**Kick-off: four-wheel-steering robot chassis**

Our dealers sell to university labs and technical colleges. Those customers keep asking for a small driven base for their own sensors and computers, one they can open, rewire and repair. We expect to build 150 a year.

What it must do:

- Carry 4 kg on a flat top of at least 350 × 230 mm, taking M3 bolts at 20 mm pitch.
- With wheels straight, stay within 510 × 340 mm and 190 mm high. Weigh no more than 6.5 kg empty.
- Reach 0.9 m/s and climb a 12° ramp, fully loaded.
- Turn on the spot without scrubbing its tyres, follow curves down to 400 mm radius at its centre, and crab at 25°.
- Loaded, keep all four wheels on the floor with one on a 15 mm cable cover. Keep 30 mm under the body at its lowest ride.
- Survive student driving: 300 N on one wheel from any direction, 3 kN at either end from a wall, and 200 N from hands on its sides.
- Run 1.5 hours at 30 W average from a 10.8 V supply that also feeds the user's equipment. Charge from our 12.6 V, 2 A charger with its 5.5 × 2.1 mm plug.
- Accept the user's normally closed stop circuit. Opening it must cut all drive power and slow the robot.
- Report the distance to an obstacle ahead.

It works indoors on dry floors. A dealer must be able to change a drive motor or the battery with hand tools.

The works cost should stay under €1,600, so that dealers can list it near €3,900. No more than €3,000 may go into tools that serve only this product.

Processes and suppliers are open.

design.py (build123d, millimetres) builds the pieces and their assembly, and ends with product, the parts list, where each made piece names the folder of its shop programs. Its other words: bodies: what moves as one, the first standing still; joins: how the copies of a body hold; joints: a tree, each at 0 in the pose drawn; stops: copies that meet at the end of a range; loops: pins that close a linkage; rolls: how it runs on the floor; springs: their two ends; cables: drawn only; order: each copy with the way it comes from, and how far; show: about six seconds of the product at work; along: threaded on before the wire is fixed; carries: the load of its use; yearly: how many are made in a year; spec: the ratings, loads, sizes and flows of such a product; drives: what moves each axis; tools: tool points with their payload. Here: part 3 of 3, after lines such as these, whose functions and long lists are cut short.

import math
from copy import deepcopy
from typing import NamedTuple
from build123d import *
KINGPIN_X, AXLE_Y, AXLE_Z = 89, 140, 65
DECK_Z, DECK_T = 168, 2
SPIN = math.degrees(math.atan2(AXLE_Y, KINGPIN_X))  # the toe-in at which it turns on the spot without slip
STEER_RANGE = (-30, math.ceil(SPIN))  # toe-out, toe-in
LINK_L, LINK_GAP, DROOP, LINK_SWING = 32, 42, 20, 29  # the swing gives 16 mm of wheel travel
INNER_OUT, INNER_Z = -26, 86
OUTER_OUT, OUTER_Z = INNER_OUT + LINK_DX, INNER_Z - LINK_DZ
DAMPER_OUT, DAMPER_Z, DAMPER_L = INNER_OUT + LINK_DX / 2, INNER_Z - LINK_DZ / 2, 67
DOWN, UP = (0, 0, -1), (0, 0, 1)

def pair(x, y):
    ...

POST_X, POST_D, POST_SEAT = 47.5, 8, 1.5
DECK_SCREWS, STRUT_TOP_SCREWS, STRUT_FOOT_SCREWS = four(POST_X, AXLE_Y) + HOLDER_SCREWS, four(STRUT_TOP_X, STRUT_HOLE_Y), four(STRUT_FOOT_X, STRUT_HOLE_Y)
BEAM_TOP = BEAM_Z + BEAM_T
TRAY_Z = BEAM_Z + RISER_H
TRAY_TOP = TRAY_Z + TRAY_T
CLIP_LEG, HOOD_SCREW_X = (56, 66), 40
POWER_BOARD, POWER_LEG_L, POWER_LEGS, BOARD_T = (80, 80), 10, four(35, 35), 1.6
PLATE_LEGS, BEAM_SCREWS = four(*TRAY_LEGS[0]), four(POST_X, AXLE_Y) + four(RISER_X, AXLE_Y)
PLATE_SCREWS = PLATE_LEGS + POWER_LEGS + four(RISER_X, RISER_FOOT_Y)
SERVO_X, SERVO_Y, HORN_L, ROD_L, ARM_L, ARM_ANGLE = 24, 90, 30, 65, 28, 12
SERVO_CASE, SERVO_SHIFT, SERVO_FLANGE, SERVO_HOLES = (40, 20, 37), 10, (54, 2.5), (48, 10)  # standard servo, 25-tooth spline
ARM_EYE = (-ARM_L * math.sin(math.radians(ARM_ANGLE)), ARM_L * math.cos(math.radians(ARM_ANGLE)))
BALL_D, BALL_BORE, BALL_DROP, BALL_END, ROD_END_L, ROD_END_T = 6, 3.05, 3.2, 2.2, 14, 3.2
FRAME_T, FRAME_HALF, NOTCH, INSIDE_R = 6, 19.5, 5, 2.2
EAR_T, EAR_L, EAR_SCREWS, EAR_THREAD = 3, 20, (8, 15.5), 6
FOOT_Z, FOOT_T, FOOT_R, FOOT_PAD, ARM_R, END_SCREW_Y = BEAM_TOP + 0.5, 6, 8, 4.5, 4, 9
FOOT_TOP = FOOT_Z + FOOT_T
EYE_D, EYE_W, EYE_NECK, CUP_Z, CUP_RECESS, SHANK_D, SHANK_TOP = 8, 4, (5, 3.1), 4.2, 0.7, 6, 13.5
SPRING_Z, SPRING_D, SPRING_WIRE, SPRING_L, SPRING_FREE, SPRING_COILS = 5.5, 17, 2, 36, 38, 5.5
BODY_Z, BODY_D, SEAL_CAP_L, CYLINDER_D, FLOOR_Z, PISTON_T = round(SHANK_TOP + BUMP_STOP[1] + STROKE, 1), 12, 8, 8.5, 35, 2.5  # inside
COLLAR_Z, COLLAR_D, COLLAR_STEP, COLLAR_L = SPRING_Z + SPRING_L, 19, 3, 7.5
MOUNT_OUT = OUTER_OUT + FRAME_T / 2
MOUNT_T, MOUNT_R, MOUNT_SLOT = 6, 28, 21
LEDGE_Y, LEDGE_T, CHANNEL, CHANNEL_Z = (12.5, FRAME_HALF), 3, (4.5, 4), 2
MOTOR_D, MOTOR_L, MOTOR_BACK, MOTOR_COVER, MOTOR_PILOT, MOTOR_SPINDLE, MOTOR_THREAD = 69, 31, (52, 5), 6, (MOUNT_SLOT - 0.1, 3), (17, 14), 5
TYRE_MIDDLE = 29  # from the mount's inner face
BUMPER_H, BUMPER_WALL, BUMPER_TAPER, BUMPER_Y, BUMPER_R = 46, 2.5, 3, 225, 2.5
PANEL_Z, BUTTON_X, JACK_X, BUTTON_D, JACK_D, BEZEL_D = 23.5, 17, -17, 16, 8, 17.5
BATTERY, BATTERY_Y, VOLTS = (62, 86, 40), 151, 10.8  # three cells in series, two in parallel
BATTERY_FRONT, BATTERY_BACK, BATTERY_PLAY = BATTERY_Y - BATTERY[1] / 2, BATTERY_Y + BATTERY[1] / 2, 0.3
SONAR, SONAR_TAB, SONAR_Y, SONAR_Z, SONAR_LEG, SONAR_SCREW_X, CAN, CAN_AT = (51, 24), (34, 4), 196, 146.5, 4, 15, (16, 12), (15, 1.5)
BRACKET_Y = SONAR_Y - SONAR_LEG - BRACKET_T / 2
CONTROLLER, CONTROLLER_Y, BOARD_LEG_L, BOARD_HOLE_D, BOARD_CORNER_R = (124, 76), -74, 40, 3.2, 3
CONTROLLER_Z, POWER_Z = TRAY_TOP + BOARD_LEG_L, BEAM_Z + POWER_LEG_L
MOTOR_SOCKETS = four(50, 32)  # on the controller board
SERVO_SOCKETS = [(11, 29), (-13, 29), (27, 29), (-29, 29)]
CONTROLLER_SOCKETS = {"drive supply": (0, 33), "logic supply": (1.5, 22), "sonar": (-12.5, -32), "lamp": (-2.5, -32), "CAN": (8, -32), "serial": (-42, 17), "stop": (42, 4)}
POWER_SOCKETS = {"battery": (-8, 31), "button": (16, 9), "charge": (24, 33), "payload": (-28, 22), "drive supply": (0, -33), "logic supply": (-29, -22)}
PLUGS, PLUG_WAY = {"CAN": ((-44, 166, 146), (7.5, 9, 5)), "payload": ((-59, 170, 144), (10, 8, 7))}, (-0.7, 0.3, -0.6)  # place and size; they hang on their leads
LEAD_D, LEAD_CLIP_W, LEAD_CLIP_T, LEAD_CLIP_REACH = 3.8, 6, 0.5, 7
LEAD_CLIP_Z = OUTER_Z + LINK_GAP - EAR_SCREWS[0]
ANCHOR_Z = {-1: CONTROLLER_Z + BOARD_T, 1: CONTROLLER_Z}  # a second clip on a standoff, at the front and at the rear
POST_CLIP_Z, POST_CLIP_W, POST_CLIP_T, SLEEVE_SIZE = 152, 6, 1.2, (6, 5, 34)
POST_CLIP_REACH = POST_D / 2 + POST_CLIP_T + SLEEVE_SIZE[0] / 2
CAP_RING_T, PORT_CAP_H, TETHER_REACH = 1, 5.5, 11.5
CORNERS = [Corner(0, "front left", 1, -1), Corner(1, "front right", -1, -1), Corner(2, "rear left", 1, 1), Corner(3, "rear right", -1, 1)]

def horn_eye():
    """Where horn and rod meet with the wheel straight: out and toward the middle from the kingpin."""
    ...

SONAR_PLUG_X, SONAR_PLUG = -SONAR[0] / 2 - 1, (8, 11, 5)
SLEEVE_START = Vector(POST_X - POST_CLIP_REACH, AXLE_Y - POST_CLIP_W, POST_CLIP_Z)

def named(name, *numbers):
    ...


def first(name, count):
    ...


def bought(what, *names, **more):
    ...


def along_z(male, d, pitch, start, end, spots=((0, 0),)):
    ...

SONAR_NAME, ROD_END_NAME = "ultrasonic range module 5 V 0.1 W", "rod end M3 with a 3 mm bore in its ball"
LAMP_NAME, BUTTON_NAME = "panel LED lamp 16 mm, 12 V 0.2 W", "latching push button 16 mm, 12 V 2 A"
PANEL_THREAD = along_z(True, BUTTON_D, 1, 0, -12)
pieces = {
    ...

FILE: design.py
    **bought("lithium-ion battery pack 3S2P, 10.8 V 5.1 Ah, 20 A peak, with protection board and thermistor", "Battery", material="PVC", finish="#14237a plastic", grams=377),
    **bought(SONAR_NAME, "Sonar board", material="FR4", finish="#14161c plastic", grams=5, threads=along_z(False, 2.5, 0.45, -SONAR_LEG, 0, pair(SONAR_SCREW_X, 0))),
    **bought(SONAR_NAME, "Sonar can", material="aluminium", finish="aluminium", grams=2),
    **bought(SONAR_NAME, "Sonar mesh", material="PA6", finish="#222222 plastic", grams=0.1),
    **bought(SONAR_NAME, "Sonar socket", material="PA6", finish="white plastic", grams=0.5),
    **bought(LAMP_NAME, "Lamp", material="brass", finish="chrome", grams=10, threads=PANEL_THREAD),
    **bought(LAMP_NAME, "Lamp lens", material="PC", finish="white plastic", grams=0.5),
    **bought(BUTTON_NAME, "Power button", material="brass", finish="chrome", grams=11, threads=PANEL_THREAD),
    **bought(BUTTON_NAME, "Button face", material="brass", finish="stainless steel", grams=1),
    **bought("panel nut M16 x 1", "Panel nut", material="brass", finish="chrome", threads=along_z(False, BUTTON_D, 1, 0, 2.5)),
    **bought("JACK 5.5x2.1", "Charging socket"), **bought("ISO4035 M8x1", "Socket nut"),
    **bought("tethered dust cap for a 5.5 x 2.1 socket", "Cap tether", "Socket cap", material="rubber EPDM", finish="black rubber"),
    **bought("cable plug JST VH, 2 poles", "Payload plug", material="PA6", finish="white plastic", grams=0.8),
    **bought("cable plug JST XH, 3 poles", "CAN plug", material="PA6", finish="white plastic", grams=0.4),
}

LINK_BUSHES = {"Lower link": (0, 1, 4, 5), "Upper link": (2, 3, 6, 7)}
bodies, joins, joints, loops, stops, springs, drives = {"frame": ["Deck-1"]}, [], [], [], [], [], []
for c in CORNERS:
    of = lambda *names: [copy for name in names for copy in c.copies(name)]
    one = lambda name, k=0: c.copies(name, k)[0]
    body = {part: f"{c.name} {part}" for part in ("steering frame", "lower link", "upper link", "carrier", "wheel", "damper", "piston", "horn", "rod")}
    ears = lambda *which: c.copies("Pivot ear", *which) + c.copies("Pivot pin", *which) + c.copies("Ear screw", *[2 * k + n for k in which for n in (0, 1)])
    bodies |= {
        body["steering frame"]: of("Upright", "Dowel", "Top arm", "Top arm screw", "Foot", "Foot screw", "Kingpin bush", "Kingpin", "Lower bearing inner", "Upper bearing inner") + ears(0, 1, 2, 3)
        + [one("Eye screw", 1), one("Eye ball", 1), one("Rod end ball"), one("Ball screw")],
        body["lower link"]: of("Lower link") + c.copies("Pivot bush", *LINK_BUSHES["Lower link"]) + [one("Eye screw"), one("Eye ball")],
        body["upper link"]: of("Upper link") + c.copies("Pivot bush", *LINK_BUSHES["Upper link"]),
        body["carrier"]: of("Carrier", "Carrier screw", "Leg screw", "Motor mount", "Motor stator", "Cover screw", "Motor screw", "Lead clip") + ears(4, 5, 6, 7),
        body["wheel"]: of("Motor rotor", "Wheel hub", "Hub screw", "Rim", "Tyre", "Tyre insert", "Wheel nut"),
        body["damper"]: of("Damper body", "Preload collar"),  # the collar is drawn as set; it screws down 2.5 mm, and the spring's friction keeps it
        body["piston"]: of("Damper rod", "Spring cup", "Bump stop", "Spring"),
        body["horn"]: of("Servo spline", "Servo horn", "Saver spring", "Horn screw") + [one("Rod end ball", 1), one("Ball screw", 1)],
        body["rod"]: of("Steering rod", "Rod end"),
    }
    joins += [[pin, ear, "press"] for pin, ear in zip(of("Pivot pin"), of("Pivot ear"))] + [[dowel, one("Upright"), "press"] for dowel in of("Dowel")]
    joins += [[bush, one(link), "press"] for link, which in LINK_BUSHES.items() for bush in c.copies("Pivot bush", *which)]
    joins += [[one("Kingpin bush"), one("Foot"), "press"], [one("Lower bearing outer"), f"Axle beam-{1 + (c.end > 0)}", "press"]]
    bump, toe_in = c.way(0, -1, 0), [0, 0, -c.hand]
    hinge = lambda name, on, moves, at, axis, **more: {"name": f"{c.name} {name}", "type": "hinge", "on": body.get(on, on), "moves": body[moves], "at": c.point(*at), "axis": axis, **more}
    joints += [
        hinge("steer", "frame", "steering frame", (0, 0, BEAM_TOP), toe_in, range=list(STEER_RANGE)),
        hinge("suspension", "steering frame", "lower link", (INNER_OUT, 0, INNER_Z), bump, range=[0, LINK_SWING], holds_by="load"),
        hinge("outer pivot", "lower link", "carrier", (OUTER_OUT, 0, OUTER_Z), bump, range=[-LINK_SWING, 0], holds_by="load"),
        hinge("upper pivot", "steering frame", "upper link", (INNER_OUT, 0, INNER_Z + LINK_GAP), bump, range=[0, LINK_SWING], holds_by="load"),
        hinge("damper eye", "steering frame", "damper", (DAMPER_OUT, 0, DAMPER_Z + DAMPER_L), bump),
        {"name": f"{c.name} stroke", "type": "slide", "on": body["damper"], "moves": body["piston"], "at": c.point(DAMPER_OUT, 0, DAMPER_Z + FLOOR_Z), "axis": list(UP)},
        hinge("wheel", "carrier", "wheel", (MOUNT_OUT + TYRE_MIDDLE, 0, AXLE_Z), [1, 0, 0]),
        hinge("servo", "frame", "horn", (SERVO_X - KINGPIN_X, c.hand * (AXLE_Y - SERVO_Y), FOOT_TOP), list(UP)),
        hinge("rod end", "horn", "rod", (horn_eye().X, c.hand * horn_eye().Y, FOOT_Z - BALL_DROP), list(UP)),  # both rod ends are balls, which turn in one plane only
    ]
    loops += [{"between": [body["upper link"], body["carrier"]], "at": c.point(OUTER_OUT, 0, OUTER_Z + LINK_GAP), "axis": bump},
              {"between": [body["piston"], body["lower link"]], "at": c.point(DAMPER_OUT, 0, DAMPER_Z), "axis": bump},
              {"between": [body["rod"], body["steering frame"]], "at": c.point(ARM_EYE[0], c.hand * ARM_EYE[1], FOOT_Z - BALL_DROP), "axis": list(UP)}]
    stops += [{"joint": f"{c.name} suspension", "at": 0, "between": [one("Damper rod"), one("Damper body")]}, {"joint": f"{c.name} suspension", "at": LINK_SWING, "between": [one("Bump stop"), one("Damper body")]}]
    springs += [{"copy": one("Spring"), "from": [body["piston"], c.point(DAMPER_OUT, 0, DAMPER_Z + SPRING_Z)], "to": [body["damper"], c.point(DAMPER_OUT, 0, DAMPER_Z + COLLAR_Z)]}]
    drives += [{"joint": f"{c.name} steer", "by": [one("Servo"), one("Servo spline")], "rated": 0.75, "peak": 1.5, "speed": 300},
               {"joint": f"{c.name} wheel", "by": [one("Motor stator"), one("Motor rotor")], "rated": 0.45, "peak": 1.2, "speed": 890}]  # 1.5 A, and 4 A at the driver's limit; 1 m/s takes 5.1 of the 10.8 V
bodies["socket cap"] = ["Socket cap-1"]
joints += [{"name": "socket cap", "type": "hinge", "on": "frame", "moves": "socket cap", "at": [JACK_X, BUMPER_Y + PORT_CAP_H / 2, TRAY_Z + PANEL_Z + TETHER_REACH], "axis": [1, 0, 0], "range": [0, 120],
            "flexes": "Cap tether-1", "holds_by": ["Socket cap-1", "Charging socket-1"]}]
joins += [[nut, f"Side strut-{1 + k % 2}", "press"] for k, nut in enumerate(first("Clinch nut", 8))]
joins += [[insert, "Front bumper-1" if k < 4 else "Rear bumper-1", "press"] for k, insert in enumerate(first("Bumper insert", 8))]  # they are set in hot, and their knurl holds them
joins += [[post, "Battery hood-1", "press"] for post in first("Guide standoff", 2)] + [["Lamp lens-1", "Lamp-1", "press"]]
joins += [["Battery pad-1", "Tray-2", "glue"], ["Battery pad-2", "Battery hood-1", "glue"]]  # self-adhesive
joins += [["Post clip-1", "Post-3", "clamp"], ["Post clip-2", "Post-4", "clamp"], ["Post clip-1", "Lead sleeve-1", "clamp"]]


def step(copies, way=None, travel=20):
    copies = [copies] if isinstance(copies, str) else copies
    return {"put": copies, "from": list(way), "travel": travel} if way else {"put": copies}


def corner_groups(c):
    """A corner is built on the bench: wheel drive, coil-over, then frame and links."""
    of, one = c.copies, lambda name, k=0: c.copies(name, k)[0]
    outside, inside, near, far = c.way(1, 0, 0), c.way(-1, 0, 0), c.way(0, -1, 0), c.way(0, 1, 0)
    group = lambda name, *steps: {"group": f"{c.name} {name}", "steps": list(steps)}
    unit = lambda name: f"@{c.name} {name}"
    to_arm = c.way(ARM_EYE[0] - horn_eye().X, c.hand * (ARM_EYE[1] - horn_eye().Y), 0)
    side = lambda k: far if k % 2 else near
    fit_ears = lambda *which: [step(unit(f"ear {k + 1}"), side(k), 12) for k in which]
    screw_ears = lambda *which: [step(of("Ear screw", 2 * k, 2 * k + 1), side(k), 10) for k in which]
    cup = {"put": of("Spring cup"), "path": [[0, 0, CUP_RECESS + 0.1], c.way(-SPRING_D, 0, 0)]}  # with the spring held back
    return [
        group("drive", step(of("Motor mount")), step(of("Motor stator") + of("Motor rotor") + of("Cover screw"), outside, 10), step(of("Motor screw"), inside), step(of("Wheel hub"), outside, 10),
              step(of("Hub screw"), outside), step(of("Carrier"), inside), step(of("Carrier screw"), inside), step(of("Leg screw"), DOWN)),
        group("coil-over", step([copy for name in ("Damper body", "Damper rod", "Preload collar", "Eye ball", "Bump stop") for copy in of(name)]), step(of("Spring"), DOWN, 50), cup),
        *[group(link.lower() + " with bushes", step(of(link)), *[step(of("Pivot bush", *which[k::2]), side(k), 10) for k in (0, 1)]) for link, which in LINK_BUSHES.items()],
        *[group(f"ear {k + 1}", step(one("Pivot ear", k)), step(one("Pivot pin", k), side(k), 15)) for k in range(8)],
        group("tie rod", step(of("Steering rod")), step(of("Rod end", 0) + of("Rod end ball", 0), to_arm, 10), step(of("Rod end", 1) + of("Rod end ball", 1), [-v for v in to_arm], 10)),
        group("foot", step(of("Foot")), step(of("Kingpin bush"), UP, 10)),
        group("corner", step(of("Upright")), step(of("Dowel", 0, 1), DOWN, 10), step(of("Dowel", 2, 3), UP, 10), step([unit("lower link with bushes"), unit("upper link with bushes")], outside, 10),
              *fit_ears(0, 1, 2, 3), *screw_ears(0, 1, 2, 3), step(unit("drive"), outside, 15), *fit_ears(4, 5, 6, 7), step(of("Lead clip"), c.way(0, c.hand, 0), 10), *screw_ears(4, 5, 6, 7),
              step(unit("coil-over"), UP, 70), step(one("Eye screw"), far, 30), step(of("Top arm"), UP, 12), step(of("Top arm screw"), UP), step(one("Eye screw", 1), c.way(0, -c.hand, 0)),
              step(unit("foot"), DOWN, 35), step(of("Foot screw"), DOWN), step(unit("tie rod"), DOWN), step(one("Ball screw"), DOWN)),
    ]


def all_corners(name, *which, end=0):
    return [copy for c in CORNERS if end in (0, c.end) for copy in c.copies(name, *which)]


def units(name, end=0):
    return [f"@{c.name} {name}" for c in CORNERS if end in (0, c.end)]


FORWARD, BACK = (0, -1, 0), (0, 1, 0)
order = [g for c in CORNERS for g in corner_groups(c)]
order += [{"group": f"strut {k}", "steps": [step(f"Side strut-{k}"), step(named("Clinch nut", k, k + 2), UP, 5), step(named("Clinch nut", k + 4, k + 6), DOWN, 5)]} for k in (1, 2)]
order += [{"group": f"tray {k}", "steps": [step(f"Tray-{k}"), step(all_corners("Servo", end=end) + all_corners("Servo spline", end=end), UP), step(all_corners("Servo screw", end=end), UP),
                                           step(all_corners("Servo horn", end=end) + all_corners("Saver spring", end=end), DOWN, 10), step(all_corners("Horn screw", end=end), DOWN)]} for k, end in ((1, -1), (2, 1))]
order += [
    {"group": "front bumper", "steps": [step("Front bumper-1"), step(first("Bumper insert", 4), DOWN, 10), step(["Lamp-1", "Lamp lens-1"], FORWARD, 30), step("Panel nut-1", BACK, 25)]},
    {"group": "rear bumper", "steps": [step("Rear bumper-1"), step(named("Bumper insert", 5, 6, 7, 8), DOWN, 10), step(["Power button-1", "Button face-1"], BACK, 30), step("Panel nut-2", FORWARD, 25),
                                       step(["Cap tether-1", "Socket cap-1"], BACK, 10), step("Charging socket-1", BACK), step("Socket nut-1", FORWARD, 15)]},
    {"group": "sonar", "steps": [step("Sonar bracket-1"), step("Grommet-1", FORWARD, 10), step(["Sonar board-1", "Sonar socket-1", *first("Sonar can", 2), *first("Sonar mesh", 2)], FORWARD, 10), step(first("Sonar screw", 2), BACK)]},
    {"group": "hood", "steps": [step("Battery hood-1"), step(first("Guide standoff", 2), DOWN, 10), step("Battery pad-2", DOWN, 50), step("Lead guide-1", UP, 10), step(first("Guide screw", 2), UP)]},
    {"group": "deck", "steps": [step("Deck-1"), step(all_corners("Bearing holder"), DOWN, 10), step(first("Deck screw", len(DECK_SCREWS))[4:], UP)]},
    step("Lower plate-1"), step(first("Axle beam", 2), UP, 10), step(all_corners("Lower bearing inner") + all_corners("Lower bearing outer"), DOWN, 10),
    step(first("Post", 4) + first("Tray riser", 4), UP, 10), step(first("Beam screw", len(BEAM_SCREWS)), DOWN), step(first("Tray leg", 4) + first("Power leg", 4), UP, 10), step(first("Plate screw", len(PLATE_SCREWS)), DOWN),
    step("Power board-1", UP, 10), step(named("Board screw", 3, 4, 5, 6), UP), step(["@strut 1", "@strut 2"], UP, 10), step(first("Strut screw", 4), DOWN),
    step(units("corner"), UP, 40), step(all_corners("Kingpin", 0), DOWN), step(all_corners("Upper bearing inner") + all_corners("Upper bearing outer"), UP, 10), step(all_corners("Kingpin", 1), UP),
    step(["@tray 1", "@tray 2"], UP, 110), step(first("Tray screw", 12), UP), step(all_corners("Ball screw", 1), DOWN),
    step(["@front bumper", "@rear bumper"], UP, 15), step(first("Bumper screw", 8), DOWN), step("@sonar", UP, 50), step(first("Bracket screw", 2), UP),
    step("Battery pad-1", UP, 10), step("Battery-1", UP, 60), step("@hood", UP, 60), step(first("Hood screw", 4), UP),
    step(first("Board leg", 6), UP, 10), step("Controller board-1", UP, 10), step(first("Board screw", 2), UP), step(first("Anchor clip", 4), UP, 10), step(first("Anchor screw", 4), UP),
    step(first("Post clip", 2), UP, 20), step("Lead sleeve-1", BACK, 12), step(["Payload plug-1", "CAN plug-1"], UP, 10),
    step("@deck", UP, 100), step(first("Deck screw", 4) + named("Strut screw", 5, 6, 7, 8), UP),  # these eight screws free the deck for service
    *[s for c in CORNERS for s in (step(c.copies("Rim") + c.copies("Tyre") + c.copies("Tyre insert"), c.way(1, 0, 0), 55), step(c.copies("Wheel nut"), c.way(1, 0, 0)))],
]

# Electrics
#   Battery rail, 10.8 V (12.6 V full), 20 A fuse: pack -> 14 AWG leads, XT60 -> power board. The power button (PH, 2 poles) turns on its 1.4 milliohm MOSFET.
#   Charging, 12.6 V 2 A: socket -> leads (XH, 2 poles) -> resettable fuse -> a switch that opens above 13 V -> blocking diode -> pack. The socket's pin is dead, and a reversed charger does nothing.
#   Logic rail, 10.8 V, resettable fuse: logic lead (XH, 4 poles) -> 5 V and 3.3 V regulators on the controller.
#   Drive rail, 10.8 V, 17 A when all eight drives stall: a 30 A changeover relay -> 16 AWG leads, XT30 -> controller.
#   Stop loop, normally closed: the relay's coil is fed through a 5.08 mm plug terminal on the controller, under the deck's front window, for the payload's stop button.
#     When the loop opens, or the power goes, the relay cuts motors and servos and lays 0.47 ohm across the rail, which brakes the wheels through their drivers' diodes.
#   Wheel motors, 3 A peak from the rail each: driver and encoder are in the motor; a 5 A fuse and the RS-485 bus reach it through its four-core cable (2 x 22 AWG and a pair; 3.81 mm plug terminal).
#   Servos, 6 V, 2.1 A stall each: one 3 A step-down converter and one timer output each, through its own lead (2.54 mm plug: ground, plus, signal).
#   Sonar, 5 V: four-core lead (PH, 4 poles) to the controller. Lamp, 10.8 V: two-core lead (ZH, 2 poles) to a low-side switch on the controller.
#   Payload: 10.8 V 2 A behind a resettable fuse from the power board (VH, 2 poles), and CAN without a supply pin from the controller (XH, 3 poles).
#   The bus at each wheel terminal, CAN and the serial port have a TVS array beside their socket. The four servo sockets have one pin order, and each is marked with its corner.
def cable(d, finish, *through):
    return {"d": d, "finish": finish, "through": [[on, list(at), list(way)] for on, at, way in (t if isinstance(t[0], str) else ("frame", *t) for t in through)]}


def clipped(middle, way, length, on="frame"):
    """Both ends of a clip or sleeve."""
    return [(on, Vector(middle) + Vector(way) * s * length / 2, way) for s in (-1, 1)]


def on_controller(spot, dx=0):
    return (spot[0] + dx, spot[1] + CONTROLLER_Y, CONTROLLER_Z + BOARD_T)


def on_power_board(name, dx=0):
    return (POWER_SOCKETS[name][0] + dx, POWER_SOCKETS[name][1], POWER_Z + BOARD_T)


RED, DARK_LEAD, RIGHT = "#a3202a rubber", "black rubber", (-1, 0, 0)
PANEL_LEVEL, IN_CLIP = TRAY_Z + PANEL_Z, LEAD_CLIP_T + LEAD_D / 2
cables = []
for c, motor_socket, servo_socket in zip(CORNERS, MOTOR_SOCKETS, SERVO_SOCKETS):
    carrier, channel, toward = f"{c.name} carrier", MOUNT_OUT + MOUNT_T - CHANNEL[1] / 2, c.way(0, c.hand, 0)
    x, y, z = on_controller(motor_socket)
    anchor = Vector(c.side * (CLIP_LEG[0] + LEAD_CLIP_REACH), c.end * CLIP_LEG[1], ANCHOR_Z[c.end] + IN_CLIP)
    on_carrier = [(carrier, c.point(channel, c.hand * MOTOR_PILOT[0] / 2, AXLE_Z + CHANNEL_Z), toward), (carrier, c.point(channel, c.hand * MOUNT_R, AXLE_Z + CHANNEL_Z), toward),
                  (carrier, c.point(0, c.hand * 41, 79), c.way(-0.6, 0, 1)), *clipped(c.point(OUTER_OUT - LEAD_CLIP_REACH, c.hand * (FRAME_HALF + EAR_T + IN_CLIP), LEAD_CLIP_Z), UP, LEAD_CLIP_W, carrier)]
    slack = [(c.point(-6, c.hand * 42, 149), c.way(-0.4, c.hand, 0))]  # the loop takes up steering and springing
    run = [((c.side * 54, anchor.Y + 15, z + 10), c.way(-1, 0, 1)), ((c.side * 45, anchor.Y, z + 18), FORWARD)] if c.end < 0 else []
    cables.append(cable(LEAD_D, DARK_LEAD, *on_carrier, *slack, *clipped(anchor, toward, LEAD_CLIP_W), *run, ((x, y + 13, z + 23), FORWARD), ((x, y, z + 10), DOWN), ((x, y, z), DOWN)))
    x, y, z = on_controller(servo_socket)
    start = (c.side * (SERVO_X + SERVO_SHIFT), c.end * (SERVO_Y - SERVO_CASE[1] / 2), TRAY_TOP + 24)
    cables.append(cable(1.5, "#c0621e rubber", (start, toward), ((x, -45 if c.end < 0 else 20, start[2] + 4 * c.end + 4), toward), ((x, y + 16, z + 6), UP), ((x, y + 8, z + 18), FORWARD), ((x, y, z + 10), DOWN), ((x, y, z), DOWN)))
for side, finish in ((-1, RED), (1, DARK_LEAD)):
    plug = on_power_board("battery", side * 3.6)
    cables.append(cable(3.5, finish, ((side * 2.5, BATTERY_FRONT, TRAY_TOP + 25), FORWARD), ((side * 2.5, 64, TRAY_TOP + 25), FORWARD), (Vector(plug) + (0, 0, 25), DOWN), (plug, DOWN)))
    x, y, z = on_controller(CONTROLLER_SOCKETS["drive supply"], side * 2.5)
    cables.append(cable(3, finish, (on_power_board("drive supply", side * 2.5), UP), ((x, y + 27, z + 10), UP), ((x, y + 13.5, z + 24), FORWARD), ((x, y, z + 11), DOWN), ((x, y, z), DOWN)))
x, y, z = on_controller(CONTROLLER_SOCKETS["logic supply"])
cables.append(cable(2.6, RED, (on_power_board("logic supply"), UP), ((-20, y + 29, z + 10), UP), ((-9, y + 14, z + 27), (0.5, -1, 0)), ((x, y, z + 13), DOWN), ((x, y, z), DOWN)))
bunched = [(0.9, -0.9), (0.9, 0.9), (-0.9, -0.9), (-0.9, 0.9)]
for name, x, depth, dx, finish, lane in (("button", BUTTON_X + 3, 22.5, -1, RED, 0), ("button", BUTTON_X - 3, 22.5, 1, DARK_LEAD, 1), ("charge", JACK_X + 1.5, 12, 1.25, DARK_LEAD, 2), ("charge", JACK_X - 1.5, 12, -1.25, RED, 3)):
    rise, behind, (sx, sz) = (25, 14, -1, 12)[lane], BATTERY_BACK + 2.5, bunched[lane]
    cables.append(cable(1.8, finish, ((x, BUMPER_Y - depth, PANEL_LEVEL), FORWARD), (((x + rise) / 2 if lane > 1 else x, behind, PANEL_LEVEL + 10), UP), ((rise, behind, TRAY_TOP + 46), (0.3, -0.3, 1)),
                        *clipped(SLEEVE_START + Vector(sx, SLEEVE_SIZE[2] / 2, sz), FORWARD, SLEEVE_SIZE[2]), ((26 - 2.5 * lane, 70, 135), (0, -1, -0.8)),
                        (Vector(on_power_board(name, dx)) + (0, 0, 30), DOWN), (on_power_board(name, dx), DOWN)))
x, y, z = on_controller(CONTROLLER_SOCKETS["sonar"])
cables.append(cable(2.6, "grey rubber", ((SONAR_PLUG_X - 4, 2.5 - SONAR_Y, SONAR_Z), RIGHT), ((SONAR_PLUG_X - 13, 12 - SONAR_Y, SONAR_Z), BACK), ((x, y - 10, z + 19), BACK), ((x, y, z + 9), DOWN), ((x, y, z), DOWN)))
x, y, z = on_controller(CONTROLLER_SOCKETS["lamp"])
cables.append(cable(2.4, DARK_LEAD, ((0, 22.5 - BUMPER_Y, PANEL_LEVEL), BACK), ((0, 8 - BRACKET_Y, PANEL_LEVEL), BACK), ((x, y - 22, z + 6), UP), ((x, y - 11, z + 20), BACK), ((x, y, z + 9), DOWN), ((x, y, z), DOWN)))
x, y, z = on_controller(CONTROLLER_SOCKETS["stop"])
cables.append(cable(1.6, RED, ((x, y - 2.54, z + 9), UP), ((x, y - 6, z + 21), UP), ((x, y, z + 27), BACK), ((x, y + 6, z + 21), DOWN), ((x, y + 2.54, z + 9), DOWN)))  # link in the stop loop, until a stop button is wired in
x, y, z = on_controller(CONTROLLER_SOCKETS["CAN"])
plug_back = lambda name: (Vector(PLUGS[name][0]) - Vector(PLUG_WAY).normalized() * PLUGS[name][1][0] / 2, PLUG_WAY)
in_post_clip = lambda dx: clipped((POST_CLIP_REACH - POST_X + dx, AXLE_Y, POST_CLIP_Z), BACK, POST_CLIP_W)
cables.append(cable(2.4, RED, (on_power_board("payload"), UP), ((-34, 60, 135), (0, 1, 0.8)), *in_post_clip(-1.3), plug_back("payload")))
cables.append(cable(2.4, "#7a2a1e rubber", ((x, y, z), UP), ((x, y, z + 12), UP), ((-4, y + 20, z + 30), (-0.6, 1, 0)), ((-34, 60, 158), BACK), *in_post_clip(1.3), plug_back("CAN")))

TURN_R = 350
curve = {side: round(side * math.degrees(math.atan2(AXLE_Y, TURN_R + side * KINGPIN_X)), 1) for side in (1, -1)}
every = lambda joint, value, end=0, side=0: {f"{c.name} {joint}": value for c in CORNERS if end in (0, c.end) and side in (0, c.side)}
product = {
    "name": "Four-wheel-steering robot chassis", "yearly": 150,
    "pieces": pieces, "bodies": bodies, "joins": joins, "joints": joints, "loops": loops, "stops": stops, "springs": springs, "drives": drives, "cables": cables, "order": order,
    "rolls": {"along": list(FORWARD), "wheels": [[f"{c.name} wheel", c.copies("Tyre")[0]] for c in CORNERS]},
    "tools": [{"on": "Deck-1", "at": [0, 0, DECK_Z], "payload_kg": 4}],
    "carries": [{"on": ["Deck-1"], "newtons": 40}],
    "spec": {"size": [306, 457, DECK_Z], "grams": 5600, "volts": VOLTS, "watts": 30, "run_hours": 1.5},
    "show": [{"move": {"roll": 200}, "seconds": 1.1},
             {"move": {**every("steer", curve[-1], side=-1), **every("steer", curve[1], side=1)}, "seconds": 0.7},
             {"move": every("steer", round(SPIN, 1)), "seconds": 0.9},
             {"move": every("steer", 0), "seconds": 0.7},
             {"move": {"roll": 0}, "seconds": 1.1},
             {"move": every("suspension", LINK_SWING, side=1), "seconds": 0.5},
             {"move": {**every("suspension", 0, side=1), **every("suspension", LINK_SWING, side=-1)}, "seconds": 0.6},
             {"move": every("suspension", 0), "seconds": 0.4}],
}
